**Product**
A miniature pneumatic parallel gripper with two jaws, for small-part handling.

**Who needs it and why**
- Builders of pick-and-place and assembly machines fit it to robot arms and slides, with their own fingers.
- They need a small, light gripper that centres parts and whose fingers don't rock.

**Performance**
- 10 mm nominal bore class; total stroke 6.4 mm.
- Grip at least 100 N in all at 7 bar, on outside and inside grips.
- Payload 0.6 kg on 25 mm fingers, with a threefold reserve against slipping.
- Static loads on both jaws together: 267 N pulling away from the gripper, 5.6 N m along the stroke, 4.0 N m across it.
- Lost motion at the tip of a 25 mm finger: 0.1 mm at most, in any direction.
- Full stroke within 0.1 s.

**Size and mass**
- At most 70 mm along the stroke, 28 mm wide and 40 mm from mounting face to finger faces.
- At most 180 g without fingers.

**Environment and duty**
- Indoor machines, 0 to 60 °C, several shifts a day.
- Dry air filtered to 40 µm, 0.3 to 7 bar, from the machine's four-way valve.

**Must fit**
- Mounting on top and back: M3 on 19.05 x 9.5 mm with 3 mm dowels; also M3 through bolts 46.4 mm apart.
- Fingers: four M3 on 12 x 9 mm with 5 mm of full thread, two 2 mm dowels 12 mm apart, and a key slot 3.15 mm wide and 1.52 mm deep.
- M5 air fittings in front; air also from the ends or through the mounting face.
- Standard 4 mm round cylinder switches.

**Business**
- 2,000 a year.
- Upper end of the market: precision counts before price, but cost is watched.
- We run a general machine and sheet-metal shop. Outside firms supply castings, forgings, profiles, mouldings, heat treatment, coatings and catalogue parts.

## Design

## What the fingers ask of 180 grams

A 0.6 kg part weighs 5.9 N. Held threefold by friction on two fingers, with 100 N of grip in all, it needs a friction of 3 x 5.9 / 100 = 0.18. So the grip target and the payload agree.

The moments are harder. Half of 5.6 N m on one jaw, with the guide 35 mm from the tip of a 25 mm finger, is 80 N at the tip. The drive or stop that resists it sits up to 15.4 mm on the guide's other side. The guide therefore sees a couple of 80 x 50.5 = 4,040 N mm. This load and the 0.1 mm of lost motion decide the layout.

## Where the force comes from, and what carries it

| Choice | Taken | Alternative | Why it loses |
|---|---|---|---|
| Drive | two opposed pistons in one bore along the stroke | one piston of the same bore, with a 2:1 wedge | 2 x 60.6 N ideal, less about 30% wedge friction, is 85 N: under 100 |
| Guide | rollers between 90° vees | plain slide 21 mm long | at friction 0.12, 58 x (1 - 0.24 x 15.4/21) / (1 + 0.24 x 35/21) = 34 N reaches each tip: 68 N in all |
| Centring | rocking arm and two links | racks and pinion | two meshes with a usual 0.04 mm of backlash each leave almost nothing of the 0.1 mm |

Air between the pistons opens the jaws; air behind them closes them.

## A piston without a rod

The bore is 10.5 mm. At 7 bar each piston gives 0.7 x 86.6 = 60.6 N. Seal drag, estimated at 2.2 N, leaves 58 N a jaw.

A 3.18 mm dowel pressed into each jaw passes through a slot in the cylinder wall into the piston. The slot lies between the piston's two seals at both ends of travel, so no rod seal is needed and both directions have the full area. The slot is 6.38 mm long: 3.2 of stroke plus the pin. Its ends are the stops.

The pin bends under 60.6 N x 12 mm = 727 N mm, or 230 MPa at the jaw's back, which is low for a hardened dowel. It bears on the flats of a cross slot, so the piston floats sideways and the bore needn't line up exactly with the guide. The piston is acetal and needs no wear band. Of its 0.2 mm of play, about 0.16 is left at 60 °C.

## Rollers with no play in 15 mm

The jaws run in a channel 15.2 mm wide. Each wall carries two hardened vee ways, and between way and jaw lies a cage with two rows of seven rollers, 1.5 x 2 mm.

Without help from preload, the end roller takes 4,040 / (2 x 161.3 / 7.2 / √2) = 127 N, where 161.3 mm² is the sum of one row's squared roller distances from the cage's middle. Line contact then gives about 1,750 MPa, against the 4,000 MPa usual for static roller contact. The 267 N pull adds up to 18 N a roller and the 4.0 N m, with its side force, about 33 N. All three at once make near 180 N and 2,100 MPa.

Three M2.5 screws across the channel draw its walls together and set the preload. The way seats are cut 0.03 mm too far apart so that the cages slide in first. I estimate 530 N a screw, about a third of its proof load, still to be tested. The walls' roots may reach 270 MPa at the worst tolerances. That is the yield of 6061-T6, so the body is 7075-T6, which yields near 500 MPa. The through bolts' recesses leave only 1.9 mm of the front wall beside its root; the stress there has still to be worked out.

Friction alone won't hold the ways. Each is ground and picked by width for at most 0.01 mm of play, and the seat's ledges take the load.

A cage travels half as far as its jaw. The race is 20 mm and the cage 17.8, which leaves 0.6 mm of end play after 1.6 mm of relative travel.

## Keeping the jaws symmetrical

An equalizer turns on a centre pin in a pocket under the channel floor. Links 14 mm long join its 5 mm arms to the drive pins. It turns 35° over the stroke.

The links carry only the imbalance between the jaws. The worst is 80 N sideways on both fingers with the air off: 80 / cos 21° = 86 N, or 31 MPa on the small eye. The jaws' backs keep the links in place.

## Air ways and sensors

The opening port leads straight into the middle chamber. Closing air runs along a 3.2 mm gallery to a 1.6 mm feed behind each piston. A stroke in 0.1 s moves 2.8 cm³/s through each feed, at about 1.4 m/s.

A second gallery takes opening air to the end ports. Each gallery half is 31.7 mm deep, and our drilling is held to ten diameters; hence 3.2 mm, and M4 end ports that let the drill pass. Spare ports on the ends and top are plugged.

Magnets in the pistons work switches in keyhole slots, front and back. The gripper has no cable; the sensors' cables and the air hoses belong to the machine.

## Pieces and how 2,000 a year makes them

| Piece | Material | Process and what it asks |
|---|---|---|
| Body | 7075-T6 | extruded profile with channel and sensor slots, then machined; bore honed, hard anodised |
| Jaws | 16MnCr5 | milled, flanks case hardened and ground; round vee roots free the wheel |
| Ways | tool steel O1 | milled, hardened, ground |
| Cages | acetal | moulded; windows hold the rollers by a snap |
| Shields | stainless 304 | stamped; one hole |
| Pistons | acetal | turned, slots milled |
| Caps | 6061-T6 | turned, anodised |
| Equalizer | wear steel, 450 HB | milled and reamed, no later hardening to move the holes |
| Links | spring steel | laser cut, holes reamed |
| Labels | PET | die cut |

Rollers, dowels, U-cups, O-rings, magnets, retaining rings, spring pins, screws and plugs are bought.

## Building it from the channel side

1. Fit the plugs, centre pin, equalizer and links.
2. Push in a piston. Lower its jaw, with drive pin and inner shield, through the link into the piston.
3. Slide in the ways and the loaded cages; screw on the outer shield. Repeat for the other side.
4. Fit the spring pins that keep the ways in, then tighten the preload screws.
5. Fit the caps and their retaining rings, then the labels.

A cap comes out with a pick and pliers. Piston seals need more: the drive pin locks the piston in, so the jaw and its guides must come out first. I accept that for a cylinder with no rod seal.

## Check against the brief

- **Bore class and stroke:** met, a 10.5 mm bore for 10 nominal, and 2 x 3.2 = 6.4 mm.
- **Grip 100 N:** not shown yet. Air less seal drag gives 116 N both ways, so the preloaded rollers may take 16 N at most. Both drags are to be tested, and the preload lowered if they leave less than 100 N.
- **Payload 0.6 kg, threefold:** met if finger friction is at least 3 x 5.9 / 116 = 0.153, or 0.18 if roller drag leaves only 100 N.
- **Static loads:** met on roller stress, 2,100 MPa against 4,000; the channel's spread under them is to be tested.
- **Lost motion 0.1 mm:** met by calculation. Across the stroke the ways' play gives 2 x 0.01 x 35 / 14.7 = 0.05, as the two guides' reactions act 14.7 mm apart. Along it, three link fits give 0.03 and the ways 0.03. To be confirmed under load.
- **Stroke in 0.1 s:** to be tested. The stops have no cushion, so the machine's throttles must limit the speed.
- **0.3 to 7 bar:** at 0.3 bar a piston has only 2.6 N; starting against seals and preloaded rollers is to be tested.
- **0 to 60 °C:** met on piston play. From 20 to 60 °C the aluminium channel, 17 mm between the ways' backs, outgrows the steel in it by about 17 x 0.000012 x 40 = 0.008 mm, which eases the preload; that and the seals are to be tested.
- **Size:** met, 62.9 x 25.1 x 34.7 mm against 70 x 28 x 40, labels included, jaws open or closed.
- **Mass:** met, 160 g against 180.
- **Mounting, fingers, air and switches:** met. Top and back have M3 on 19.05 x 9.5 mm with 3 mm dowels, and the through bolts are 46.4 mm apart. The jaws have M3 on 12 x 9 mm with 5 mm of full thread, 2 mm dowels 12 mm apart and a 3.15 x 1.52 mm key slot. Air ports are M5 in front, M4 on the ends and M3 on top; the switch slots are 4.3 mm. The price is thin metal: 0.6 mm between the bore and the top mounting holes' drilled corners, so those threads can't go deeper.
- **Several shifts a day:** wear life to be tested, on dry air filtered to 40 µm.
- **Cost:** not costed. Graded ways and hand-set preload are the labour to watch.

design.py (build123d, millimetres) builds the pieces and their assembly, and ends with product, the parts list, where each made piece names the folder of its shop programs. Its other words: bodies: what moves as one, the first standing still; joins: how the copies of a body hold; joints: a tree, each at 0 in the pose drawn; flexible: thin and springy; stops: copies that meet at the end of a range; loops: pins that close a linkage; couples: gears, screws, belts and cables; order: each copy with the way it comes from, and how far; show: about six seconds of the product at work; stands: false if it is held, hung or bolted down; mounted: what a wall, door or bench holds; along: threaded on before the wire is fixed; planet: wheels on a carrier; part_of: the larger machine; carries: the load of its use; yearly: how many are made in a year; spec: the ratings, loads, sizes and flows of such a product; drives: what moves each axis; tools: tool points with their payload; tolerances: datums, sizes and fits that matter, by piece.

FILE: design.py
"""Miniature pneumatic parallel gripper: 10 mm nominal bore, 6.4 mm stroke, preloaded double-V roller guides.

 x runs along the stroke, y = 0 is the top mounting face, the jaws look toward -y."""
from collections import namedtuple
from math import acos, atan2, copysign, cos, degrees, pi, radians, sin, sqrt, tan

from build123d import *


# ---- Holes: size, depth at that size, the drill below it and its depth, the chamfered mouth; a pitch makes it a thread
Bored = namedtuple("Bored", "d depth drill drilled mouth pitch point", defaults=(0, 140))
PRESS, LIGHT_PRESS, SLIP = -0.02, -0.01, 0.01  # a hole under or over its pin's size
TAP_LEAD = 1.5  # pitches: a bottoming tap's lead, and the room that it needs under its tip


def drilled(d, depth, mouth=None, point=140):
    return Bored(d, depth, d, depth, mouth or d, 0, point)


def tapped(d, pitch, full, mouth, point=140):
    """A blind thread that is complete to the depth full; the tap's lead goes on below it."""
    return Bored(d, full + TAP_LEAD * pitch, d - pitch, full + 2 * TAP_LEAD * pitch, mouth, pitch, point)


# ---- Rating
STROKE = 3.2  # each jaw
BAR = 7
SEAL_DRAG = 2.2  # newtons a piston at 7 bar, greased; 0.4 at 0.3 bar, where the air pushes with 2.6
STATIC_LOAD, PAYLOAD, FINGER_L = 267, 0.6, 25  # newtons on both jaws, kilograms, a usual finger
PITCH_MOMENT, ROLL_MOMENT = 5600, 4000  # N mm on both jaws, static: along the stroke and across it

# ---- Body: z = 0 is its middle plane
LENGTH, WIDTH, HEIGHT = 62.9, 25.0, 31.4
END, SIDE = LENGTH / 2, WIDTH / 2
TOP_CHAMFER, NOSE_CHAMFER, LIP_CHAMFER = 1.3, 1.6, 1.0
CHANNEL_W, FLOOR_Y = 15.2, -21.0
WALL = CHANNEL_W / 2
SENSOR_Y, SENSOR_D, SENSOR_DEPTH = -13.25, 4.3, 3.4  # keyhole slots for standard 4 mm round cylinder switches
SENSOR_NECK, SENSOR_MOUTH, SENSOR_STEP, SENSOR_SLOPE = 2.9, 6.4, 0.3, 1.5

# ---- Jaws: in the piece, y = 0 is the finger face
FACE_Y, JAW_X, BACK_Y = -34.67, 13.0, FLOOR_Y - 0.2
JAW_L, JAW_W, JAW_PLATE, JAW_CHAMFER = 21.0, 22.4, 3.0, 0.5
JAW_H = BACK_Y - FACE_Y
NECK_Z, LIP_Z, NECK_R = WALL - 0.4, WALL - 1.5, 0.76
KEY_W, KEY_DEPTH, KEY_BREAK = 3.15, 1.52, 0.15
FINGER_X, FINGER_Z = 6.0, 4.5
FINGER_THREAD = tapped(3, 0.5, 5.0, 3.3)._replace(drilled=6.35)  # ISO M3, for the user's fingers; the drill stays 0.8 off the vee's flank
FINGER_DOWEL = Bored(2, 3.6, 1.85, 4.2, 2.3)  # 2 H7
FINGER_THREADS = [(i * FINGER_X, k * FINGER_Z) for i in (-1, 1) for k in (-1, 1)]
FINGER_DOWELS = [(i * FINGER_X, 0) for i in (-1, 1)]
PIN_D, PIN_L, PIN_DRILL = 3.18, 22.225, 3.0  # ASME B18.8.2 dowels 1/8 x 7/8 inch, with their standard oversize
PIN_SEAT = Bored(PIN_D + LIGHT_PRESS, 6.0, PIN_DRILL, 6.7, 3.8)  # left soft; the fit puts 150 MPa on the vees' round roots
SLOT_W = 3.5  # the drive pin's way through the cylinder wall; its ends are the stops
SLOT_X, SLOT_RUN = JAW_X + STROKE / 2, STROKE + PIN_D - SLOT_W

# ---- Cylinder
BORE, BORE_Y = 10.5, -9.2  # 10 nominal: 7 bar give each piston 60.6 N, and its jaw 58
UNDERCUT, UNDERCUT_FROM, UNDERCUT_TO = 0.35, 11.4, 18.3  # a scallop on the jaws' side lets a seal's lip pass the pin slot
MOUTH_D, MOUTH_X, RAMP_ANGLE = BORE + 2 * UNDERCUT, 26.8, 30  # wider than the lip, where it passes the feed hole
RAMP = UNDERCUT / tan(radians(RAMP_ANGLE))
PISTON_D, PISTON_CHAMFER = BORE - 0.2, 0.3  # acetal, its own wear band; 0.12 of play is left at 80 C, and it can lean 6 mrad where the pin bends 4
PISTON_IN, PISTON_OUT = 11.2, 10.5  # from the drive pin to the ends; pushed up to the centre pin, it stands ready for its jaw
YOKE_W, YOKE_RUN, YOKE_LEAD = 3.3, 2.4, 1.2  # the drive pin bears on the flats of a cross slot, so the piston floats sideways
CLOCK_W, CLOCK_DEPTH = 1.2, 0.6  # a blade in the outer end turns that slot toward the jaw
GROOVE_D, GROOVE_W, GROOVE_X = 7.5, 2.4, 8.0  # for U-cups 7.5 x 10.5 x 2, each open toward its air
CUP_H, CUP_HEEL, CUP_CLEAR, CUP_LIP = 2.0, 0.7, 0.15, 0.3  # only the thin lips touch
CUP_FLARE, CUP_GRIP = 0.2, 0.15  # how far the lips stand over the bore and under the groove when free
MAGNET_D, MAGNET_T, MAGNET_PRESS, HOLLOW_X = 5.0, 3.0, -0.1, 3.6
HOLLOW_D, HOLLOW_MOUTH = MAGNET_D + 0.1, MAGNET_D + 0.7
OUTER_HOLLOW = drilled(HOLLOW_D, PISTON_OUT - HOLLOW_X, HOLLOW_MOUTH, 180)
INNER_HOLLOW = Bored(HOLLOW_D, PISTON_IN - HOLLOW_X - MAGNET_T, MAGNET_D + MAGNET_PRESS, PISTON_IN - HOLLOW_X, HOLLOW_MOUTH, 0, 180)
SEAT_D, SEAT_X = 12.0, 28.1
CAP_RIM, CAP_PLAY, CAP_BREAK, CAP_CHAMFER = 2.3, 0.16, 0.15, 0.25  # the rim's diagonal is less than its seat, so it can't wedge
CAP_NOSE_D, CAP_GAP = 7.5, 0.4  # before the open piston, so that closing air reaches its whole face
CAP_BOSS_D, CAP_BOSS_H = 9.6, 0.95
CAP_NECK_D, CAP_NECK_W = 8.6, 0.5  # pliers hook behind the boss to draw the cap
CAP_GROOVE_D, CAP_GROOVE_W, CAP_CORD = 10.4, 1.3, 1.0  # O-ring squeezed 20%
RING_D, RING_ID, RING_T, RING_GAP, RING_NOTCH_R, RING_GROOVE_W = 12.5, 10.7, 0.4, 2.0, 0.7, 0.5
RING_X = SEAT_X + CAP_RIM
SEAT_LEAD_ANGLE, SEAT_LEAD_L = 20, END - RING_X - RING_GROOVE_W  # ISO 3601-2 lead-ins for the cap's O-ring, at the mouth and again behind the ring's groove, edges rounded
SEAT_LEAD = SEAT_LEAD_L * tan(radians(SEAT_LEAD_ANGLE))
CAP_H = RING_X - CAP_GAP - (JAW_X + STROKE + PISTON_OUT)

# ---- Air. Each plug tightens in its thread's run-out, below the face and short of the air way behind it
CLOSE_PORT, OPEN_PORT, PURGE_PORT = (-18.9, -5.7), (0.0, -7.5), (-5.2, -18.8)
PORT = tapped(5, 0.8, 4.0, 5.4, 180)  # ISO M5, for fittings with studs to 4 long
LAND_D, LAND_FILLET = 8.2, 1.6  # flat for an M5 fitting's sealing ring; at the opening port it stands out into the sensor slot's bevel
PLUG_D, PLUG_L, PLUG_SUNK, SPARE_PLUG_SUNK = 3.0, 2.5, 0.5, 0.2
FEED_PLUG_L, END_PLUG_L = 2.0, 2.5  # they bear 5 and 9 N
FEED_X, FEED_Y, FEED_D = 27.8, -3.7, 1.6
FEEDS = [(i * FEED_X, FEED_Y) for i in (-1, 1)]
FEED_PORT = tapped(PLUG_D, 0.5, SPARE_PLUG_SUNK + FEED_PLUG_L, 3.5)
PURGE = tapped(PLUG_D, 0.5, PLUG_SUNK + PLUG_L, 3.5)._replace(drilled=8.5)
GALLERY_D = 3.2  # drilled from both ends; the thinnest drill that reaches the middle in ten diameters
GALLERY_MEETS = [(-2.5, 9.2), (-4.5, -9.2)]  # (y, z) in the middle: closing air in front, opening air at the back; the slant keeps about 0.9 from faces, screws and the other air
GALLERY_OVERLAP = 0.2
END_PORT_Y, END_PORT_Z = -3.5, 7.8
END_PORT = tapped(4, 0.7, SPARE_PLUG_SUNK + END_PLUG_L, 4.3)
TOP_PORTS = [(CLOSE_PORT[0], 4.5), (OPEN_PORT[0], -7.4)]  # the closing one stands clear of its gallery, over the front port
TOP_PORT = tapped(PLUG_D, 0.5, SPARE_PLUG_SUNK + PLUG_L, 3.3)  # ISO M3
FEED_WAY = drilled(FEED_D, SIDE)  # from the front gallery to the room behind a piston
OPEN_WAY = drilled(2.2, SIDE - TOP_PORTS[1][1])  # from the opening port through the room between the pistons
LINK_WAY = drilled(TOP_PORT.drill, 0.3 - OPEN_PORT[1])  # from there to the back gallery and the top opening port
CLOSE_LINK, CLOSE_WAY = (CLOSE_PORT[0], -4.5), drilled(FEED_D, SIDE - 4.7)  # from the closing port's floor to the top closing port
ARROW_L, ARROW_BARB, END_ARROW_BARB, ARROW_SPREAD, ARROW_W, ARROW_DEPTH = 2.2, 1.3, 0.9, 50, 0.66, 0.3
ARROWS = [(-11.7, CLOSE_PORT[1], 1), (-10.1, CLOSE_PORT[1], -1), (5.8, OPEN_PORT[1], -1), (11.4, OPEN_PORT[1], 1)]  # tip and way
END_ARROW_L, END_ARROW_Z = 1.8, 11.0  # they leave a flat land 6.9 across round each end port, for a fitting's sealing ring
END_ARROWS = [(-8.6, END_ARROW_Z, 1), (-7.6, END_ARROW_Z, -1), (-10.4, -END_ARROW_Z, -1), (-5.8, -END_ARROW_Z, 1)]

# ---- Mounting: ISO M3 on 19.05 x 9.5 with 3 H7 dowels, on the top and the back face
MOUNT_X, MOUNT_PITCH = 19.05 / 2, 9.5
TOP_THREAD = tapped(3, 0.5, 3.0, 3.3)
BACK_THREAD = tapped(3, 0.5, 4.0, 3.3)
MOUNT_DOWEL = Bored(3, 2.5, 2.8, 3.0, 3.3, 0, 180)
TOP_THREADS = [(i * MOUNT_X, k * MOUNT_PITCH / 2) for i in (-1, 1) for k in (-1, 1)]
TOP_DOWELS = [(i * MOUNT_X, 0) for i in (-1, 1)]
BACK_THREADS = [(x, SENSOR_Y + v) for x, v in TOP_THREADS]
BACK_DOWELS = [(0, SENSOR_Y + k * MOUNT_PITCH / 2) for k in (-1, 1)]
BOLT_X, BOLT_Y, BOLT_D = 23.2, -18.6, 3.2  # for ISO 4762 M3 through bolts
BOLTS = [(i * BOLT_X, BOLT_Y) for i in (-1, 1)]
RECESS_W, RECESS_DEPTH, RECESS_RUN, RECESS_BREAK = 6.35, 3.0, 3.5, 0.2

# ---- Guides: 90 degree vees. Three screws draw the channel's walls together and so preload the rollers
SCREW_X, SCREW_Y, SCREW_D, SCREW_L, SCREW_HOLE = 28.4, -28.7, 2.5, 20.0, 2.7
SCREWS = [(i * SCREW_X, SCREW_Y) for i in (-1, 0, 1)]
HEAD_SEAT = drilled(4.7, 3.0, 5.3, 180)
TAKE_UP = 0.03  # the seats are cut so much further apart, for the cages to slide in; the screws can draw them in by 0.06
SCREW_THREAD = Bored(SCREW_D, SIDE - WALL + 1, 2.05, SIDE - WALL + 1.8, 2.8, 0.45)  # in the back wall
WAY_Y, WAY_SEAT_W, WAY_SUNK = -24.6, 4.8, 0.9
WAY_PLAY = 0.01  # at most: a way is picked by its width for a push fit in its seat, whose ledges carry the jaw's loads
WAY_W = WAY_SEAT_W - WAY_PLAY
LEDGE_BAND, WAY_BAND = 0.01, 0.004  # plus or minus, on a seat's ledges and a way's sides
WAY_APEX, WAY_CREST = 2.3, 2.0  # above the wall: where the flanks would meet, and the flat that is left
WAY_GAP, WAY_LEAD, WAY_LEAD_L = 0.05, 0.2, 1.0  # play and taper at each end of a way
SPRING_PIN_X, SPRING_PIN_D, SPRING_PIN_L, SPRING_PIN_SUNK = 29.4, 2.0, 6.0, 0.1  # they keep the ways in
SPRING_PINS = [(i * SPRING_PIN_X, WAY_Y) for i in (-1, 1)]
SPRING_PIN_SEAT = drilled(SPRING_PIN_D, SIDE - WALL + 0.5, 2.9)
WAY_L = SPRING_PIN_X - SPRING_PIN_D / 2 - 2 * WAY_GAP
ROLLER_D, ROLLER_L, ROLLERS, ROLLER_PITCH = 1.5, 2.0, 7, 2.4  # two such rows in a cage
ROLLER_OUT = 2.2  # from the cage's ridge to the middle of a roller
VEE_Y, VEE_Z = WAY_Y - FACE_Y, WALL - WAY_APEX - ROLLER_D * sqrt(2)  # where the jaw's flanks would meet
NECK_Y = VEE_Y - (NECK_Z - VEE_Z)
RELIEF_D, RELIEF_Z = 1.6, VEE_Z + 0.9  # the vee's round root, a relief for the grinding wheel
CAGE_T, CAGE_LEG, CAGE_L, CAGE_R, CAGE_DRAFT = 1.0, 4.05, 17.8, 0.4, 1
WINDOW_INNER, WINDOW_MIDDLE, WINDOW_OUTER = 1.36, 1.6, 1.4  # lips on both faces keep a roller; it snaps in from the jaw's side
WINDOW_PLAY, WINDOW_R = 0.2, 0.23
GATE_POCKET_R, GATE_SUNK = 0.8, 0.5  # a notch in each end of the ridge; the gate's vestige stays in it, clear of the shield
CAGE_Z = VEE_Z + ROLLER_D / sqrt(2)
SHIELD_T, SHIELD_PLAY, SHIELD_R, REBATE, REBATE_PLAY = 0.46, 0.3, 0.3, 0.5, 0.1
RACE_L = JAW_L - 2 * REBATE
SHIELD_SCREW_D, SHIELD_SCREW_L, SHIELD_HOLE = 2.5, 4.0, 2.7
SHIELD_THREAD = Bored(SHIELD_SCREW_D, 4.4, 2.05, 5.2, 2.8, 0.45)

# ---- Synchroniser: a link from each drive pin to the equalizer keeps the jaws symmetric
ARM, ARM_T, ARM_WAIST_R = 5.0, 3.0, 3.4
HUB_R, HUB_H, HUB_BREAK = 2.25, 1.5, 0.1  # the hub rises between the links, so that their pull can't rock it
ARM_PIN_D, ARM_PIN_L = 2.5, 4.5
LINK_L, LINK_T, EYE_R, BIG_EYE_R, EYE_LEAD = 14.0, 1.52, 2.2, 2.8, 0.3
POCKET_R, POCKET_Y = 7.4, -16.4
LINK_POCKET_X, LINK_POCKET_R, LINK_POCKET_Y = 16.5, 3.5, -19.45
ARM_Y = POCKET_Y - 0.05
LINK_Y = ARM_Y - ARM_T - 0.1
CENTRE_PIN_Y, CENTRE_PRESS = -0.3, -0.025  # pressed airtight through both walls of the bore
CENTRE_SEAT = Bored(PIN_D + CENTRE_PRESS, 0.5 - POCKET_Y, PIN_DRILL, 1.2 - POCKET_Y, 3.8)

# ---- Labels, blank
LABEL_L, LABEL_W, LABEL_R, LABEL_T, LABEL_X, LABEL_Y = 19.1, 7.8, 1.6, 0.1, 12.2, -25.9

UP, DOWN = (Align.CENTER, Align.CENTER, Align.MIN), (Align.CENTER, Align.CENTER, Align.MAX)


def arm_angle(opening):
    """The equalizer's angle from the stroke's line when each jaw has opened so far."""
    d = JAW_X + opening
    return degrees(acos((d * d + ARM * ARM - LINK_L * LINK_L) / (2 * d * ARM)))


def cutter(hole):
    """The room that a hole takes, from z = 0 downward."""
    r, lead, tip = hole.d / 2, (hole.mouth - hole.d) / 2, hole.drill / 2 / tan(radians(hole.point / 2))
    points = [(0, 0), (r + lead, 0), (r, -lead), (r, -hole.depth), (hole.drill / 2, -hole.depth), (hole.drill / 2, -hole.drilled), (0, -hole.drilled - round(tip, 6))]
    with BuildPart(mode=Mode.PRIVATE) as room:
        with BuildSketch(Plane.XZ):
            Polygon(*dict.fromkeys(points), align=None)
        revolve(axis=Axis.Z)
    return room.part


def facing(points, way):
    """Places on a face that looks that way."""
    return [Plane(origin=p, z_dir=way).location for p in points]


def on_front(points):
    return facing([(x, y, SIDE) for x, y in points], (0, 0, 1))


def on_back(points):
    return facing([(x, y, -SIDE) for x, y in points], (0, 0, -1))


def on_top(points):
    return facing([(x, 0, z) for x, z in points], (0, 1, 0))


def on_ends():
    return [place for i in (-1, 1) for place in facing([(i * END, END_PORT_Y, k * END_PORT_Z) for k in (-1, 1)], (i, 0, 0))]


def galleries():
    """Each half of a gallery: its mouth, the way that it is drilled, and its hole. It passes through the middle of its end port's thread."""
    halves = []
    for y, z in GALLERY_MEETS:
        for i in (-1, 1):
            meet, port = Vector(0, y, z), Vector(i * (END - END_PORT.depth / 2), END_PORT_Y, copysign(END_PORT_Z, z))
            run = (meet - port) * (END / abs(port.X))
            halves.append((meet - run, run.normalized(), drilled(GALLERY_D, round(run.length + GALLERY_OVERLAP, 1), point=118)))
    return halves


def both_sides(half):
    """An outline (y, z) that is the same below the middle plane as above it."""
    return [*half, *[(y, -z) for y, z in reversed(half)]]


def arrow_strokes(arrows, shaft, barb):
    """The engraved lines of the port arrows: tip, direction in degrees, length."""
    return [((x, y), 90 + 90 * way + turn, length) for x, y, way in arrows for turn, length in ((0, shaft), (-ARROW_SPREAD, barb), (ARROW_SPREAD, barb))]


def lip_bevel(stock=0.0):
    """(y, z) round what is milled off the front sensor slot's lip beside the ports."""
    mouth, neck = SENSOR_Y + SENSOR_MOUTH / 2, SENSOR_Y + SENSOR_NECK / 2
    return [(mouth, SIDE + stock), (neck, SIDE + stock), (neck, SIDE - SENSOR_SLOPE), (mouth, SIDE - SENSOR_STEP)]


def body_section(stock=0.0):
    """The extruded section (y, z), with stock on the faces that are milled."""
    side, wall, mouth, neck = SIDE + stock, WALL - stock, SENSOR_MOUTH / 2, SENSOR_NECK / 2
    groove = [(mouth, side), (mouth, SIDE - SENSOR_STEP), (neck, SIDE - SENSOR_SLOPE), (neck, SIDE - SENSOR_DEPTH)]
    with BuildSketch(Plane.YZ) as section:
        Polygon(*both_sides([
            (stock, SIDE - TOP_CHAMFER - stock), (-TOP_CHAMFER - stock, side),
            *[(SENSOR_Y + v, z) for v, z in groove], *[(SENSOR_Y - v, z) for v, z in reversed(groove)],
            (-HEIGHT + NOSE_CHAMFER + stock, side), (-HEIGHT, SIDE - NOSE_CHAMFER), (-HEIGHT, WALL + LIP_CHAMFER),
            (-HEIGHT + LIP_CHAMFER + stock, wall), (FLOOR_Y - stock, wall)]), align=None)
        Polygon(*lip_bevel(stock), align=None)
        for k in (-1, 1):
            with Locations((SENSOR_Y, k * (SIDE - SENSOR_DEPTH))):
                Circle(SENSOR_D / 2, mode=Mode.SUBTRACT)
    return section.sketch


def tapered(big, small, apart, both=False):
    """The outline round a circle at the origin and a smaller one along +x (and along -x)."""
    lean = (big - small) / apart
    rise = sqrt(1 - lean * lean)
    a, b = Vector(big * lean, big * rise), Vector(apart + small * lean, small * rise)
    with BuildSketch(mode=Mode.PRIVATE) as outline:
        with BuildLine():
            Line(a, b)
            ThreePointArc(b, (apart + small, 0), (b.X, -b.Y))
            Line((b.X, -b.Y), (a.X, -a.Y))
            if both:
                ThreePointArc((a.X, -a.Y), (0, -big), -a)
                Line(-a, -b)
                ThreePointArc(-b, (-apart - small, 0), (-b.X, b.Y))
                Line((-b.X, b.Y), (-a.X, a.Y))
                ThreePointArc((-a.X, a.Y), (0, big), a)
            else:
                ThreePointArc((a.X, -a.Y), (-big, 0), a)
        make_face()
    return outline.sketch


def make_body():
    floor = Plane.XZ.offset(-FLOOR_Y)
    scallop = [(UNDERCUT_FROM - 2 * RAMP, 0), (UNDERCUT_FROM - 2 * RAMP, BORE / 2 - 2 * UNDERCUT), (UNDERCUT_FROM, BORE / 2),
               (UNDERCUT_TO, BORE / 2), (UNDERCUT_TO + 2 * RAMP, BORE / 2 - 2 * UNDERCUT), (UNDERCUT_TO + 2 * RAMP, 0)]
    bore = [(MOUTH_X - RAMP, BORE / 2), (MOUTH_X, MOUTH_D / 2), (SEAT_X, MOUTH_D / 2), (SEAT_X, SEAT_D / 2),
            (RING_X - SEAT_LEAD_L, SEAT_D / 2), (RING_X, SEAT_D / 2 + SEAT_LEAD), (RING_X, RING_D / 2), (RING_X + RING_GROOVE_W, RING_D / 2),
            (END - SEAT_LEAD_L, SEAT_D / 2), (END, SEAT_D / 2 + SEAT_LEAD), (END, 0)]
    with BuildPart() as body:
        extrude(body_section(), END, both=True)
        # bevel of the front sensor slot, which goes round the opening port's sealing land
        with BuildPart(mode=Mode.SUBTRACT):
            with BuildSketch(Plane.YZ):
                Polygon(*lip_bevel(), align=None)
            extrude(amount=END, both=True)
            with BuildSketch(Plane.XY.offset(SIDE)) as mouth:
                with Locations((0, SENSOR_Y)):
                    Rectangle(LENGTH, SENSOR_MOUTH)
                with Locations(OPEN_PORT):
                    Circle(LAND_D / 2, mode=Mode.SUBTRACT)
                fillet([v for v in mouth.vertices() if abs(v.X - OPEN_PORT[0]) < LAND_D / 2], LAND_FILLET)
            extrude(amount=-SENSOR_SLOPE, mode=Mode.INTERSECT)
        # seats of the ways
        with Locations((0, WAY_Y, 0)):
            Box(LENGTH, WAY_SEAT_W, CHANNEL_W + 2 * WAY_SUNK, mode=Mode.SUBTRACT)
        # cylinder, cap seats with their lead-ins, and ring grooves
        with BuildSketch(Plane.XZ.offset(-BORE_Y)):
            Polygon(*bore, *[(-x, r) for x, r in reversed(bore)], align=None)
        revolve(axis=Axis((0, BORE_Y, 0), (1, 0, 0)), mode=Mode.SUBTRACT)
        # scallops at the pin slots
        for i in (-1, 1):
            with BuildSketch(Plane.XZ.offset(UNDERCUT - BORE_Y)):
                Polygon(*[(i * x, r) for x, r in scallop], align=None)
            revolve(axis=Axis((0, BORE_Y - UNDERCUT, 0), (1, 0, 0)), mode=Mode.SUBTRACT)
        # pockets of the synchroniser
        with BuildSketch(floor):
            add(tapered(POCKET_R, LINK_POCKET_R, LINK_POCKET_X, both=True))
        extrude(amount=FLOOR_Y - LINK_POCKET_Y, dir=(0, -1, 0), mode=Mode.SUBTRACT)
        with BuildSketch(floor):
            Circle(POCKET_R)
        extrude(amount=FLOOR_Y - POCKET_Y, mode=Mode.SUBTRACT)
        # slots of the drive pins
        with BuildSketch(floor):
            with GridLocations(2 * SLOT_X, 0, 2, 1):
                SlotCenterToCenter(SLOT_RUN, SLOT_W)
        extrude(amount=FLOOR_Y - BORE_Y, mode=Mode.SUBTRACT)
        # recesses and holes of the through bolts
        for depth, grow, taper in ((RECESS_DEPTH, 0, 0), (RECESS_BREAK, RECESS_BREAK, 45)):
            with BuildSketch(Plane.XY.offset(SIDE)):
                with Locations([(x, y + RECESS_RUN / 2) for x, y in BOLTS]):
                    SlotCenterToCenter(RECESS_RUN, RECESS_W + 2 * grow, rotation=90)
            extrude(amount=-depth, taper=taper, mode=Mode.SUBTRACT)
        with Locations(BOLTS):
            Hole(BOLT_D / 2)
        with Locations(on_front(SCREWS)):
            Hole(SCREW_HOLE / 2, SIDE - WALL + 1)
        # threads, dowel holes, ports and air ways
        for hole, places in (
                (HEAD_SEAT, on_front(SCREWS)), (SCREW_THREAD, on_back(SCREWS)), (SPRING_PIN_SEAT, on_front(SPRING_PINS) + on_back(SPRING_PINS)),
                (TOP_THREAD, on_top(TOP_THREADS)), (BACK_THREAD, on_back(BACK_THREADS)), (MOUNT_DOWEL, on_top(TOP_DOWELS) + on_back(BACK_DOWELS)),
                (CENTRE_SEAT, on_top([(0, 0)])), (PORT, on_front([CLOSE_PORT, OPEN_PORT])), (OPEN_WAY, on_front([OPEN_PORT])),
                (FEED_PORT, on_front(FEEDS)), (FEED_WAY, on_front(FEEDS)), (PURGE, on_front([PURGE_PORT])),
                (TOP_PORT, on_top(TOP_PORTS)), (LINK_WAY, on_top(TOP_PORTS[1:])), (CLOSE_WAY, on_front([CLOSE_LINK])), (END_PORT, on_ends()),
                *[(hole, facing([mouth], -way)) for mouth, way, hole in galleries()]):
            room = cutter(hole)
            with Locations(places):
                add(room, mode=Mode.SUBTRACT)
        # arrows that tell what each port does
        for face, inward, strokes in ((Plane.XY.offset(SIDE), -1, arrow_strokes(ARROWS, ARROW_L, ARROW_BARB)),
                                      *[(Plane.YZ.offset(i * END), -i, arrow_strokes(END_ARROWS, END_ARROW_L, END_ARROW_BARB)) for i in (-1, 1)]):
            for tip, way, length in strokes:
                with BuildSketch(face):
                    with Locations(Pos(*tip) * Rot(0, 0, way) * Pos(length / 2, 0)):
                        SlotCenterToCenter(length, ARROW_W)
                extrude(amount=inward * ARROW_DEPTH, taper=45, mode=Mode.SUBTRACT)
    return body.part


def make_jaw():
    edge, root = JAW_W / 2, RELIEF_D / 4
    key = [(KEY_W / 2 + KEY_BREAK, 0), (KEY_W / 2, KEY_BREAK), (KEY_W / 2, KEY_DEPTH)]
    with BuildPart() as jaw:
        with BuildSketch(Plane.YZ) as section:
            Polygon(*both_sides([
                (0, edge - JAW_CHAMFER), (JAW_CHAMFER, edge), (JAW_PLATE, edge), (JAW_PLATE, NECK_Z), (NECK_Y, NECK_Z),
                (VEE_Y - root, VEE_Z + root), (VEE_Y + root, VEE_Z + root), (VEE_Y + LIP_Z - VEE_Z, LIP_Z), (JAW_H, LIP_Z)])[::-1], align=None)
            fillet([v for v in section.vertices() if abs(v.X - JAW_PLATE) + abs(abs(v.Y) - NECK_Z) < 0.01], NECK_R)
            with Locations([(VEE_Y, k * RELIEF_Z) for k in (-1, 1)]):
                Circle(RELIEF_D / 2, mode=Mode.SUBTRACT)
        extrude(amount=JAW_L / 2, both=True)
        # rebates that clock the shields
        with Locations([(i * JAW_L / 2, NECK_Y, 0) for i in (-1, 1)]):
            Box(2 * REBATE, JAW_H, JAW_W, align=(Align.CENTER, Align.MIN, Align.CENTER), mode=Mode.SUBTRACT)
        # key slot for the finger
        with BuildSketch():
            Polygon(*key, *[(-x, y) for x, y in reversed(key)], align=None)
        extrude(amount=JAW_W, both=True, mode=Mode.SUBTRACT)
        for hole, places in (
                (FINGER_THREAD, facing([(x, 0, z) for x, z in FINGER_THREADS], (0, -1, 0))),
                (FINGER_DOWEL, facing([(x, 0, z) for x, z in FINGER_DOWELS], (0, -1, 0))),
                (PIN_SEAT, facing([(0, JAW_H, 0)], (0, 1, 0))),
                (SHIELD_THREAD, [place for i in (-1, 1) for place in facing([(i * RACE_L / 2, VEE_Y, 0)], (i, 0, 0))])):
            room = cutter(hole)
            with Locations(places):
                add(room, mode=Mode.SUBTRACT)
    return jaw.part


def make_way():
    """z = 0 is the wall's face, x = 0 the middle of the body."""
    half = [(WAY_W / 2, -WAY_SUNK), (WAY_W / 2, WAY_APEX - WAY_W / 2), (WAY_APEX - WAY_CREST, WAY_CREST)]
    with BuildPart() as way:
        # both ends taper, to enter the seat and to lead the rollers in
        for x, less in ((0, WAY_LEAD), (WAY_LEAD_L, 0), (WAY_L - WAY_LEAD_L, 0), (WAY_L, WAY_LEAD)):
            with BuildSketch(Plane.YZ.offset(WAY_GAP + x)):
                Polygon(*[(y - less, z) for y, z in half], *[(less - y, z) for y, z in reversed(half)], align=None)
        loft(ruled=True)
    return way.part


def roller_places():
    """The middle of each roller in its cage, z along the roller."""
    return [Rot(k * 45, 0, 0) * Pos((n - (ROLLERS - 1) / 2) * ROLLER_PITCH, 0, -ROLLER_OUT) for k in (-1, 1) for n in range(ROLLERS)]


def cage_section():
    """(y, z) round the angled strip; its ridge is at the origin."""
    leg, t = CAGE_LEG / sqrt(2), CAGE_T / 2 / sqrt(2)
    return [(0, 2 * t), (-leg - t, t - leg), (t - leg, -leg - t), (0, -2 * t), (leg - t, -leg - t), (leg + t, t - leg)]


def cage_window():
    """The room of one roller: z along it, +y toward the jaw. The wall at the ridge stands along the mould's pull."""
    end = (ROLLER_L + WINDOW_PLAY) / 2
    with BuildPart(mode=Mode.PRIVATE) as room:
        for y, width in ((-CAGE_T / 2, WINDOW_INNER), (0, WINDOW_MIDDLE), (CAGE_T / 2, WINDOW_OUTER)):
            top = end + (y + CAGE_T / 2) * tan(radians(45 + CAGE_DRAFT))
            with BuildSketch(Plane.XZ.offset(-y)):
                with Locations((0, (top - end) / 2)):
                    RectangleRounded(width, top + end, WINDOW_R)
        loft(ruled=True)
    return room.part


def make_cage():
    with BuildPart() as cage:
        with BuildSketch(Plane.YZ) as section:
            Polygon(*cage_section(), align=None)
            fillet([v for v in section.vertices() if abs(v.X) < 0.01], CAGE_R)
        extrude(amount=CAGE_L / 2, both=True)
        room = cage_window()
        with Locations([place * Rot(0, 0, 0 if place.position.Y > 0 else 180) for place in roller_places()]):
            add(room, mode=Mode.SUBTRACT)
        # pocket of the gate, at both ends so that the cage goes in either way round
        with GridLocations(CAGE_L + 2 * (GATE_POCKET_R - GATE_SUNK), 0, 2, 1):
            Hole(GATE_POCKET_R)
    return cage.part


def shield_outline():
    """(x, y) round the screw: x toward the jaw's back, y across the channel."""
    crest, apex = WALL - WAY_CREST - SHIELD_PLAY, WALL - WAY_APEX - SHIELD_PLAY * sqrt(2)
    foot, back = NECK_Y - VEE_Y + REBATE_PLAY, JAW_H - VEE_Y - SHIELD_PLAY
    return both_sides([(back, NECK_Z), (NECK_Z - apex, NECK_Z), (crest - apex, crest), (apex - crest, crest), (apex - NECK_Z, NECK_Z), (foot, NECK_Z)])


def make_shield():
    with BuildPart() as shield:
        with BuildSketch() as blank:
            Polygon(*shield_outline(), align=None)
            fillet(blank.vertices(), SHIELD_R)
            Circle(SHIELD_HOLE / 2, mode=Mode.SUBTRACT)
        extrude(amount=SHIELD_T)
    return shield.part


def make_piston():
    """Along z, which points to the cap; the drive pin enters at the origin, from -y."""
    with BuildPart() as piston:
        with Locations((0, 0, -PISTON_IN)):
            Cylinder(PISTON_D / 2, PISTON_IN + PISTON_OUT, align=UP)
        chamfer(piston.edges().filter_by(GeomType.CIRCLE), PISTON_CHAMFER)
        for k in (-1, 1):
            with BuildSketch(Plane.XY.offset(k * GROOVE_X)):
                Circle(BORE / 2)
                Circle(GROOVE_D / 2, mode=Mode.SUBTRACT)
            extrude(amount=GROOVE_W / 2, both=True, mode=Mode.SUBTRACT)
        for hole, z in ((OUTER_HOLLOW, PISTON_OUT), (INNER_HOLLOW, -PISTON_IN)):
            room = cutter(hole)
            with Locations(facing([(0, 0, z)], (0, 0, z))):
                add(room, mode=Mode.SUBTRACT)
        # cross slot, with a funnel for the pin
        with BuildSketch(Plane.XZ):
            SlotCenterToCenter(YOKE_RUN, YOKE_W)
        extrude(amount=BORE / 2, both=True, mode=Mode.SUBTRACT)
        with BuildSketch(Plane.XZ.offset(BORE / 2)):
            SlotCenterToCenter(YOKE_RUN, YOKE_W + 2 * YOKE_LEAD)
        extrude(amount=-YOKE_LEAD, taper=45, mode=Mode.SUBTRACT)
        # slot for the fitter's blade
        with Locations((0, 0, PISTON_OUT)):
            Box(BORE, CLOCK_W, CLOCK_DEPTH, align=DOWN, mode=Mode.SUBTRACT)
    return piston.part


def make_cap():
    """Along z, the face that bears on the ring on z = 0; its nose fills the dead room behind the piston."""
    r, land = (SEAT_D - CAP_PLAY) / 2, (CAP_RIM - CAP_GROOVE_W) / 2
    with BuildPart() as cap:
        with BuildSketch(Plane.XZ):
            Polygon((0, -CAP_BOSS_H), (CAP_BOSS_D / 2, -CAP_BOSS_H), (CAP_BOSS_D / 2, -CAP_NECK_W), (CAP_NECK_D / 2, -CAP_NECK_W), (CAP_NECK_D / 2, 0),
                    (r - CAP_CHAMFER, 0), (r, CAP_CHAMFER), (r, land), (CAP_GROOVE_D / 2, land), (CAP_GROOVE_D / 2, CAP_RIM - land), (r, CAP_RIM - land),
                    (r, CAP_RIM - CAP_BREAK), (r - CAP_BREAK, CAP_RIM),
                    (CAP_NOSE_D / 2, CAP_RIM), (CAP_NOSE_D / 2, CAP_H - CAP_BREAK), (CAP_NOSE_D / 2 - CAP_BREAK, CAP_H), (0, CAP_H), align=None)
        revolve(axis=Axis.Z)
    return cap.part


def make_equalizer():
    """z = 0 lies on the pocket's floor; the pins enter from that side."""
    with BuildPart() as equalizer:
        extrude(tapered(ARM_WAIST_R, EYE_R, ARM, both=True), ARM_T, dir=(0, 0, 1))
        Cylinder(HUB_R, ARM_T + HUB_H, align=UP)
        with Locations((0, 0, ARM_T + HUB_H)):
            CounterSinkHole((PIN_D + SLIP) / 2, PIN_D / 2 + HUB_BREAK, counter_sink_angle=90)
        with Locations(facing([(0, 0, 0)], (0, 0, -1))):
            CounterSinkHole((PIN_D + SLIP) / 2, PIN_D / 2 + EYE_LEAD, counter_sink_angle=90)
        with Locations(facing([(i * ARM, 0, 0) for i in (-1, 1)], (0, 0, -1))):
            CounterSinkHole((ARM_PIN_D + PRESS) / 2, ARM_PIN_D / 2 + EYE_LEAD, counter_sink_angle=90)
    return equalizer.part


def make_link():
    """The drive pin's eye is at the origin."""
    with BuildPart() as link:
        extrude(tapered(BIG_EYE_R, EYE_R, LINK_L), LINK_T, dir=(0, 0, 1))
        with Locations((0, 0, LINK_T)):
            CounterSinkHole((PIN_D + SLIP) / 2, PIN_D / 2 + EYE_LEAD, counter_sink_angle=90)
        with Locations(facing([(LINK_L, 0, 0)], (0, 0, -1))):
            CounterSinkHole((ARM_PIN_D + SLIP) / 2, ARM_PIN_D / 2 + EYE_LEAD, counter_sink_angle=90)
    return link.part


def make_label():
    with BuildPart() as label:
        with BuildSketch():
            RectangleRounded(LABEL_L, LABEL_W, LABEL_R)
        extrude(amount=LABEL_T)
    return label.part


# ---- Standard parts
def socket(across, top, depth):
    with BuildPart(mode=Mode.PRIVATE) as room:
        with BuildSketch(Plane.XY.offset(top)):
            RegularPolygon(across / 2, 6, major_radius=False)
        extrude(amount=-depth)
    return room.part


def make_preload_screw():
    """ISO 4762 M2.5."""
    with BuildPart() as screw:
        Cylinder(2.25, 2.5, align=UP)
        fillet(screw.edges().sort_by(Axis.Z)[-1], 0.25)
        Cylinder(SCREW_D / 2, SCREW_L, align=DOWN)
        chamfer(screw.edges().sort_by(Axis.Z)[0], 0.3)
        add(socket(2, 2.5, 1.38), mode=Mode.SUBTRACT)
    return screw.part


def make_shield_screw():
    """ISO 7380 M2.5."""
    with BuildPart() as screw:
        with BuildSketch(Plane.XZ):
            with BuildLine():
                Polyline((0.95, 1.4), (0, 1.4), (0, -SHIELD_SCREW_L), (0.95, -SHIELD_SCREW_L), (SHIELD_SCREW_D / 2, 0.3 - SHIELD_SCREW_L), (SHIELD_SCREW_D / 2, 0), (2.35, 0), (2.35, 0.2))
                RadiusArc((2.35, 0.2), (0.95, 1.4), -2.6)
            make_face()
        revolve(axis=Axis.Z)
        add(socket(1.5, 1.4, 0.9), mode=Mode.SUBTRACT)
    return screw.part


def set_screw(d, length):
    """ISO 4026 M3 or M4."""
    with BuildPart() as screw:
        Cylinder(d / 2, length, align=DOWN)
        chamfer(screw.edges().filter_by(GeomType.CIRCLE), 0.12 * d)
        add(socket(d / 2, 0, 0.4 * length), mode=Mode.SUBTRACT)
    return screw.part


def make_port_plug():
    return set_screw(PLUG_D, PLUG_L)


def make_feed_plug():
    return set_screw(PLUG_D, FEED_PLUG_L)


def make_end_plug():
    return set_screw(END_PORT.d, END_PLUG_L)


def pin(d, length, lead):
    with BuildPart() as part:
        Cylinder(d / 2, length, align=UP)
        chamfer(part.edges().filter_by(GeomType.CIRCLE), lead)
    return part.part


def make_dowel():
    return pin(PIN_D, PIN_L, 0.3)


def make_link_roller():
    return pin(ARM_PIN_D, ARM_PIN_L, 0.15)


def make_magnet():
    return pin(MAGNET_D, MAGNET_T, 0.15)


def make_roller():
    with BuildPart() as roller:
        Cylinder(ROLLER_D / 2, ROLLER_L)
    return roller.part


def make_spring_pin():
    """ISO 8752, as it sits in its hole."""
    with BuildPart() as part:
        Cylinder(SPRING_PIN_D / 2 + 0.02, SPRING_PIN_L, align=DOWN)
        chamfer(part.edges().filter_by(GeomType.CIRCLE), 0.15)
        Hole(0.3 * SPRING_PIN_D)
        with Locations((0, -SPRING_PIN_D / 2, 0)):
            Box(0.3, SPRING_PIN_D, SPRING_PIN_L, align=DOWN, mode=Mode.SUBTRACT)
    return part.part


def make_piston_seal():
    """A U-cup, open toward +z, with its lips as they stand free."""
    inner, outer, half = GROOVE_D / 2, BORE / 2, CUP_H / 2
    with BuildPart() as cup:
        with BuildSketch(Plane.XZ):
            Polygon((inner + CUP_CLEAR, -half), (outer - CUP_CLEAR, -half), (outer - CUP_CLEAR, CUP_HEEL - half),
                    (outer + CUP_FLARE, half), (outer + CUP_FLARE - CUP_LIP, half), (outer - CUP_CLEAR - CUP_LIP, CUP_HEEL - half),
                    (inner + CUP_CLEAR + CUP_LIP, CUP_HEEL - half), (inner - CUP_GRIP + CUP_LIP, half), (inner - CUP_GRIP, half),
                    (inner + CUP_CLEAR, CUP_HEEL - half), align=None)
        revolve(axis=Axis.Z)
    return cup.part


def make_cap_seal():
    """Stretched onto its groove, midway between the groove's floor and the seat."""
    with BuildPart() as ring:
        Torus((CAP_GROOVE_D + SEAT_D) / 4, CAP_CORD / 2)
    return ring.part


def make_retaining_ring():
    """As it sits in its groove; a pick goes behind the notch at either end."""
    with BuildPart() as ring:
        with BuildSketch():
            Circle(RING_D / 2)
            Circle(RING_ID / 2, mode=Mode.SUBTRACT)
            with Locations((0, RING_D / 2)):
                Rectangle(RING_GAP, RING_D / 2, mode=Mode.SUBTRACT)
                with GridLocations(RING_GAP, 0, 2, 1):
                    Circle(RING_NOTCH_R, mode=Mode.SUBTRACT)
        extrude(amount=RING_T)
    return ring.part

# ---- Places: the right half of the mechanism; the left is the same, turned about the centre pin
MIDDLE = Pos(0, 0, SIDE)
RIGHT, LEFT = MIDDLE, MIDDLE * Rot(0, 180, 0)
HALVES = (RIGHT, LEFT)
OUTWARD, INWARD, JAWWARD, TOPWARD = Rot(0, 90, 0), Rot(0, -90, 0), Rot(90, 0, 0), Rot(-90, 0, 0)  # where a part's z points
FLANKS = (Pos(0, WAY_Y, 0), Pos(0, WAY_Y, 0) * Rot(180, 0, 0))  # z points from the wall to the jaw
ARM_X, ARM_Z = ARM * cos(radians(arm_angle(0))), ARM * sin(radians(arm_angle(0)))
LINK_ANGLE = degrees(atan2(ARM_Z, ARM_X - JAW_X))
CAGES = [half * flank * Pos(JAW_X + STROKE / 4, 0, -CAGE_Z) for half in HALVES for flank in FLANKS]
JAW_ENDS = [half * Pos(JAW_X, WAY_Y, 0) * Rot(0, turn, 0) * Plane.YZ.offset(RACE_L / 2).location for half in HALVES for turn in (0, 180)]
FEED_PLUGS = [p * Pos(0, 0, -SPARE_PLUG_SUNK) for p in on_front(FEEDS)]
PORT_PLUGS = [*[p * Pos(0, 0, -PLUG_SUNK) for p in on_front([PURGE_PORT])], *[p * Pos(0, 0, -SPARE_PLUG_SUNK) for p in on_top(TOP_PORTS)]]
END_PLUGS = [p * Pos(0, 0, -SPARE_PLUG_SUNK) for p in on_ends()]

if __name__ == "__main__":
    body, jaw, way, cage, shield, piston, cap = make_body(), make_jaw(), make_way(), make_cage(), make_shield(), make_piston(), make_cap()
    equalizer, link, label, dowel, link_roller, roller = make_equalizer(), make_link(), make_label(), make_dowel(), make_link_roller(), make_roller()
    preload_screw, shield_screw, port_plug, feed_plug, spring_pin = make_preload_screw(), make_shield_screw(), make_port_plug(), make_feed_plug(), make_spring_pin()
    magnet, piston_seal, cap_seal, retaining_ring, end_plug = make_magnet(), make_piston_seal(), make_cap_seal(), make_retaining_ring(), make_end_plug()
    assembly = Compound(children=[
        MIDDLE * body,  # Body-1
        *[half * Pos(JAW_X, FACE_Y, 0) * jaw for half in HALVES],  # Jaw
        *[half * Pos(JAW_X, BACK_Y - PIN_SEAT.depth, 0) * TOPWARD * dowel for half in HALVES],  # Drive pin
        *[place * shield for place in JAW_ENDS],  # Shield
        *[place * Pos(0, 0, SHIELD_T) * shield_screw for place in JAW_ENDS],  # Shield screw
        *[half * flank * Pos(0, 0, -WALL) * way for half in HALVES for flank in FLANKS],  # Way
        *[place * cage for place in CAGES],  # Cage
        *[place * window * roller for place in CAGES for window in roller_places()],  # Roller
        *[MIDDLE * Pos(i * SPRING_PIN_X, WAY_Y, 0) * Rot(0, turn, 0) * Pos(0, 0, SIDE - SPRING_PIN_SUNK) * spring_pin for turn in (0, 180) for i in (-1, 1)],  # Spring pin
        *[MIDDLE * Pos(x, y, SIDE - HEAD_SEAT.depth) * preload_screw for x, y in SCREWS],  # Preload screw
        *[half * Pos(JAW_X, BORE_Y, 0) * OUTWARD * piston for half in HALVES],  # Piston
        *[half * Pos(JAW_X + i * GROOVE_X, BORE_Y, 0) * lips * piston_seal for half in HALVES for i, lips in ((-1, INWARD), (1, OUTWARD))],  # Piston seal
        *[half * Pos(JAW_X - HOLLOW_X, BORE_Y, 0) * INWARD * magnet for half in HALVES],  # Magnet
        *[half * Pos(RING_X, BORE_Y, 0) * INWARD * cap for half in HALVES],  # Cap
        *[half * Pos(RING_X - CAP_RIM / 2, BORE_Y, 0) * OUTWARD * cap_seal for half in HALVES],  # Cap seal
        *[half * Pos(RING_X + (RING_GROOVE_W - RING_T) / 2, BORE_Y, 0) * OUTWARD * retaining_ring for half in HALVES],  # Retaining ring
        MIDDLE * Pos(0, CENTRE_PIN_Y, 0) * JAWWARD * dowel,  # Centre pin-1
        MIDDLE * Pos(0, ARM_Y, 0) * JAWWARD * Rot(0, 0, arm_angle(0)) * equalizer,  # Equalizer-1
        *[half * Pos(ARM_X, ARM_Y, ARM_Z) * JAWWARD * link_roller for half in HALVES],  # Link roller
        *[half * Pos(JAW_X, LINK_Y, 0) * JAWWARD * Rot(0, 0, LINK_ANGLE) * link for half in HALVES],  # Link
        *[MIDDLE * place * port_plug for place in PORT_PLUGS],  # Port plug
        *[MIDDLE * place * feed_plug for place in FEED_PLUGS],  # Feed plug
        *[MIDDLE * place * end_plug for place in END_PLUGS],  # End plug
        *[Pos(i * LABEL_X, LABEL_Y, WIDTH) * label for i in (-1, 1)],  # Label
    ])


def copies(name, first, last):
    return [f"{name}-{n}" for n in range(first, last + 1)]


def rollers(cage):
    return copies("Roller", 2 * ROLLERS * (cage - 1) + 1, 2 * ROLLERS * cage)


def piston_steps(n):
    """Piston n goes in from its end, up to the centre pin; a blade in its end slot keeps the cross slot toward the jaw."""
    out, back = OUT[n], OUT[3 - n]
    return [
        {"group": f"piston {n}", "steps": [{"put": [f"Piston-{n}"]}, {"put": [f"Magnet-{n}"], "from": back, "travel": 10},
                                           {"put": [f"Piston seal-{2 * n - 1}"], "from": back, "travel": 6}, {"put": [f"Piston seal-{2 * n}"], "from": out, "travel": 5}]},
        {"put": [f"@piston {n}"], "from": out, "travel": 32}]


def jaw_steps(n):
    """Jaw n with its pin and inner shield. While the pin finds the link's eye, the jaw is still above the channel and the other hand holds the link."""
    return [
        {"group": f"jaw {n}", "steps": [{"put": [f"Jaw-{n}"]}, {"put": [f"Drive pin-{n}"], "from": [0, 1, 0], "travel": 8},
                                        *[{"put": [f"{name}-{2 * n}"], "from": OUT[3 - n], "travel": 6} for name in ("Shield", "Shield screw")]]},
        {"put": [f"@jaw {n}"], "from": [0, -1, 0], "travel": 30}]


def guide_steps(n):
    """From the channel's open end: jaw n's ways, then its cages, greased and with their rollers snapped in, then the shield that shuts them in."""
    steps = [{"put": copies("Way", 2 * n - 1, 2 * n), "from": OUT[n], "travel": 33}]
    for c in (2 * n - 1, 2 * n):
        side = -1 if c in (1, 4) else 1
        rows = [{"put": rollers(c)[k * ROLLERS:(k + 1) * ROLLERS], "from": [0, (2 * k - 1) * (1 if c % 2 else -1), -side], "travel": 3} for k in (0, 1)]
        steps += [{"group": f"cage {c}", "steps": [{"put": [f"Cage-{c}"]}, *rows]}, {"put": [f"@cage {c}"], "from": OUT[n], "travel": 28}]
    return [*steps, *[{"put": [f"{name}-{2 * n - 1}"], "from": OUT[n], "travel": 14} for name in ("Shield", "Shield screw")]]


def cap_steps(n):
    return [
        {"group": f"cap {n}", "steps": [{"put": [f"Cap-{n}"]}, {"put": [f"Cap seal-{n}"], "from": OUT[3 - n], "travel": 5}]},
        {"put": [f"@cap {n}"], "from": OUT[n], "travel": 8},
        {"put": [f"Retaining ring-{n}"], "from": OUT[n], "travel": 3}]


OUT = {1: [1, 0, 0], 2: [-1, 0, 0]}  # out of the right and the left end
THRUST = BAR / 10 * pi * BORE ** 2 / 4  # newtons of the air on each piston
FORCE = int(THRUST - SEAL_DRAG)  # newtons at each jaw
FINGER_Y = FACE_Y - FINGER_L
LEVER = WAY_Y - FINGER_Y  # from the guides to a finger's tip
SIDES = (("right", 1, 1), ("left", 2, -1))  # name, copy, way along x
CAGE_NAMES = ("right back cage", "right front cage", "left front cage", "left back cage")
ROLLING = [(copy, CAGE_NAMES[c], CAGES[c] * window, 1 if n < ROLLERS else -1)  # each roller: copy, cage, place, sense of turning
           for c in range(4) for n, (copy, window) in enumerate(zip(rollers(c + 1), roller_places()))]

product = {
    "name": "Pneumatic parallel gripper, 10 mm nominal bore, 6.4 mm stroke",
    "yearly": 2000,
    "pieces": {
        "Body": {"folder": "body", "material": "aluminium 7075-T6", "finish": "#2a2b20 anodised aluminium"},
        "Jaw": {"folder": "jaw", "material": "case-hardening steel 16MnCr5", "finish": "#8b8d8a nickel"},
        "Way": {"folder": "way", "material": "tool steel O1", "finish": "blackened steel"},
        "Cage": {"folder": "cage", "material": "acetal (POM)", "finish": "white plastic"},
        "Shield": {"folder": "shield", "material": "stainless steel 304", "finish": "stainless steel"},
        "Piston": {"folder": "piston", "material": "acetal (POM)", "finish": "white plastic"},
        "Cap": {"folder": "cap", "material": "aluminium 6061-T6", "finish": "#2a2b20 anodised aluminium"},
        "Equalizer": {"folder": "equalizer", "material": "wear steel 450 HB", "finish": "blackened steel"},
        "Link": {"folder": "link", "material": "spring steel", "finish": "blackened steel"},
        "Label": {"folder": "label", "material": "PET", "finish": "white plastic"},
        "Preload screw": {"bought": "ISO4762 M2.5x20", "finish": "stainless steel"},
        "Shield screw": {"bought": "ISO7380 M2.5x4", "finish": "stainless steel"},
        "Port plug": {"bought": "ISO4026 M3x2.5", "finish": "stainless steel"},
        "Feed plug": {"bought": "ISO4026 M3x2", "finish": "stainless steel"},
        "End plug": {"bought": "ISO4026 M4x2.5", "finish": "stainless steel"},
        "Drive pin": {"bought": "hardened and ground dowel pin 1/8 x 7/8 inch, ASME B18.8.2", "material": "bearing steel 100Cr6", "finish": "steel"},
        "Centre pin": {"bought": "hardened and ground dowel pin 1/8 x 7/8 inch, ASME B18.8.2", "material": "bearing steel 100Cr6", "finish": "steel"},
        "Link roller": {"bought": "hardened needle roller 2.5 x 4.5", "material": "bearing steel 100Cr6", "finish": "steel"},
        "Roller": {"bought": "hardened cylindrical roller 1.5 x 2, grade G2", "material": "bearing steel 100Cr6", "finish": "steel"},
        "Spring pin": {"bought": "slotted spring pin ISO 8752 2 x 6", "material": "stainless spring steel 301", "finish": "stainless steel"},
        "Retaining ring": {"bought": "light-duty internal retaining ring (circlip) with removal notches, for a 12 mm bore, 0.9 x 0.4", "material": "stainless spring steel 301", "finish": "stainless steel", "flexible": True},
        "Piston seal": {"bought": "pneumatic U-cup lip seal 7.5 x 10.5 x 2, 70 Shore A", "material": "rubber NBR", "finish": "black rubber"},
        "Cap seal": {"bought": "ORING 10x1", "material": "rubber NBR", "finish": "black rubber"},
        "Magnet": {"bought": "MAGNET 5x3", "finish": "nickel"},
    },
    "bodies": {
        "frame": ["Body-1"],
        **{f"{side} jaw": [f"Jaw-{n}", f"Drive pin-{n}", *copies("Shield", 2 * n - 1, 2 * n), *copies("Shield screw", 2 * n - 1, 2 * n)] for side, n, _ in SIDES},
        **{f"{side} piston": [f"Piston-{n}", f"Magnet-{n}", *copies("Piston seal", 2 * n - 1, 2 * n)] for side, n, _ in SIDES},
        "equalizer": ["Equalizer-1", *copies("Link roller", 1, 2)],
        **{f"{side} link": [f"Link-{n}"] for side, n, _ in SIDES},
        **{name: [f"Cage-{c}"] for c, name in enumerate(CAGE_NAMES, 1)},
        **{copy.lower(): [copy] for copy, _, _, _ in ROLLING},
    },
    "joins": [
        ["Centre pin-1", "Body-1", "press"],
        *[[c, "Body-1", "press"] for c in copies("Spring pin", 1, 4)],
        *[join for n in (1, 2) for join in ([f"Drive pin-{n}", f"Jaw-{n}", "press"], [f"Link roller-{n}", "Equalizer-1", "press"], [f"Magnet-{n}", f"Piston-{n}", "press"],
                                           [f"Retaining ring-{n}", "Body-1", "snap"], [f"Label-{n}", "Body-1", "glue"])],
    ],
    "joints": [
        *[{"name": f"{side} jaw", "type": "slide", "on": "frame", "moves": f"{side} jaw", "at": [i * JAW_X, WAY_Y, SIDE], "axis": [i, 0, 0], "range": [0, STROKE]} for side, _, i in SIDES],
        *[{"name": f"{side} piston", "type": "slide", "on": "frame", "moves": f"{side} piston", "at": [i * JAW_X, BORE_Y, SIDE], "axis": [i, 0, 0], "range": [0, STROKE]} for side, _, i in SIDES],
        {"name": "equalizer", "type": "hinge", "on": "frame", "moves": "equalizer", "at": [0, ARM_Y - ARM_T / 2, SIDE], "axis": [0, 1, 0]},
        *[{"name": f"{side} link", "type": "hinge", "on": "equalizer", "moves": f"{side} link", "at": [i * ARM_X, LINK_Y - LINK_T / 2, SIDE + i * ARM_Z], "axis": [0, 1, 0]} for side, _, i in SIDES],
        *[{"name": name, "type": "slide", "on": "frame", "moves": name, "at": list(place.position), "axis": [1 if c < 2 else -1, 0, 0], "range": [0, STROKE / 2]} for c, (name, place) in enumerate(zip(CAGE_NAMES, CAGES))],
        *[{"name": copy.lower(), "type": "hinge", "on": cage, "moves": copy.lower(), "at": list(place.position), "axis": list(place.z_axis.direction)} for copy, cage, place, _ in ROLLING],
    ],
    "loops": [
        *[{"between": [f"{side} link", f"{side} jaw"], "at": [i * JAW_X, LINK_Y - LINK_T / 2, SIDE], "axis": [0, 1, 0]} for side, _, i in SIDES],
        *[{"between": [f"{side} piston", f"{side} jaw"], "type": "slot", "along": [0, 0, 1], "at": [i * JAW_X, BORE_Y, SIDE], "axis": [0, 1, 0]} for side, _, i in SIDES],
    ],
    "couples": [
        *[{"follows": name, "drive": name.split()[0] + " jaw", "ratio": 0.5, "between": [rollers(c)[0], f"Way-{c}"], "friction": True, "planet": True} for c, name in enumerate(CAGE_NAMES, 1)],
        *[{"follows": copy.lower(), "drive": cage.split()[0] + " jaw", "ratio": way * degrees(1 / ROLLER_D), "between": [copy, "Jaw-1" if "right" in cage else "Jaw-2"], "friction": True, "planet": True} for copy, cage, _, way in ROLLING],
    ],
    "stops": [{"joint": f"{side} jaw", "at": end, "between": [f"Drive pin-{n}", "Body-1"]} for side, n, _ in SIDES for end in (0, STROKE)],
    # Supply: dry air at 0.3 to 7 bar from the host's four-way valve, which also carries the stop circuit. The gripper has no cable.
    "drives": [{"joint": f"{side} jaw", "by": ["Body-1", f"Piston-{n}"], "rated": FORCE, "peak": FORCE, "speed": 60} for side, n, _ in SIDES],
    "tools": [{"on": "Jaw-1", "at": [0, FINGER_Y, SIDE], "payload_kg": PAYLOAD}],
    "order": [
        {"put": ["Body-1"]},
        {"put": [*copies("Feed plug", 1, 2), "Port plug-1"], "from": [0, 0, 1], "travel": 5},
        {"put": copies("Port plug", 2, 3), "from": [0, 1, 0], "travel": 5},
        {"put": copies("End plug", 1, 2), "from": [-1, 0, 0], "travel": 5},
        {"put": copies("End plug", 3, 4), "from": [1, 0, 0], "travel": 5},
        {"put": ["Centre pin-1"], "from": [0, 1, 0], "travel": 24},
        {"group": "equalizer", "steps": [{"put": ["Equalizer-1"]}, {"put": copies("Link roller", 1, 2), "from": [0, 1, 0], "travel": 6}]},
        {"put": ["@equalizer"], "from": [0, -1, 0], "travel": 16},
        {"put": copies("Link", 1, 2), "from": [0, -1, 0], "travel": 14},
        *[step for n in (1, 2) for steps in (piston_steps, jaw_steps, guide_steps) for step in steps(n)],
        {"put": copies("Spring pin", 1, 2), "from": [0, 0, 1], "travel": 10},
        {"put": copies("Spring pin", 3, 4), "from": [0, 0, -1], "travel": 10},
        {"put": ["Preload screw-2"], "from": [0, 0, 1], "travel": 27},
        {"put": ["Preload screw-1", "Preload screw-3"], "from": [0, 0, 1], "travel": 27},
        *cap_steps(1), *cap_steps(2),
        {"put": copies("Label", 1, 2), "from": [0, 0, 1], "travel": 3},
    ],
    "show": [{"move": {"right jaw": to}, "seconds": seconds} for to, seconds in ((STROKE, 1.5), (0, 1.5), (STROKE, 0.75), (0, 0.75), (STROKE, 0.75), (0, 0.75))],
    "tolerances": {
        "Body": {"features": [{"at": [JAW_X, WAY_Y + j * WAY_SEAT_W / 2, k * (WALL + WAY_SUNK / 2)], "place": LEDGE_BAND} for j in (-1, 1) for k in (-1, 1)]},
        "Way": {"features": [{"at": [WAY_L / 2, j * WAY_W / 2, -WAY_SUNK / 2], "place": WAY_BAND} for j in (-1, 1)]},
    },
    "stands": False, "mounted": ["Body-1"], "part_of": "pick-and-place robot",
    "carries": [{"on": ["Jaw-1", "Jaw-2"], "newtons": STATIC_LOAD, "way": [0, -1, 0]}],
    "spec": {
        "size": [LENGTH, -FACE_Y, WIDTH], "grams": 160,
        "mates": [["Body-1", "M5"], ["Body-1", "M4"], ["Body-1", "M3"], ["Jaw-1", "M3"], ["Jaw-2", "M3"]],
        "work": [{"drive": f"{side} piston", "by": "fluid", "out": f"{side} jaw", "travel": STROKE, "newtons": FORCE, "rated": round(THRUST, 1)} for side, _, _ in SIDES],
        "loads": [{"in": "Body-1", "bar": BAR}, *[  # the rated moments, as forces on the fingers' tips
            {"on": f"Jaw-{n}", "newtons": round(moment / 2 / LEVER), "way": way, "at": [i * JAW_X, FINGER_Y, SIDE]}
            for _, n, i in SIDES for moment, way in ((PITCH_MOMENT, [i, 0, 0]), (ROLL_MOMENT, [0, 0, 1]))]],
        "flows": [  # opening air to the room between the pistons, closing air to the room behind each
            {"of": "air", "bar": BAR, "in": [*OPEN_PORT, WIDTH - 1], "out": [JAW_X - PISTON_IN + 1, BORE_Y, SIDE], "bore": 1},
            *[{"of": "air", "bar": BAR, "in": [*CLOSE_PORT, WIDTH - 1], "out": [i * (JAW_X + PISTON_OUT + 1), BORE_Y, SIDE], "bore": 1} for _, _, i in SIDES]],
    },
}
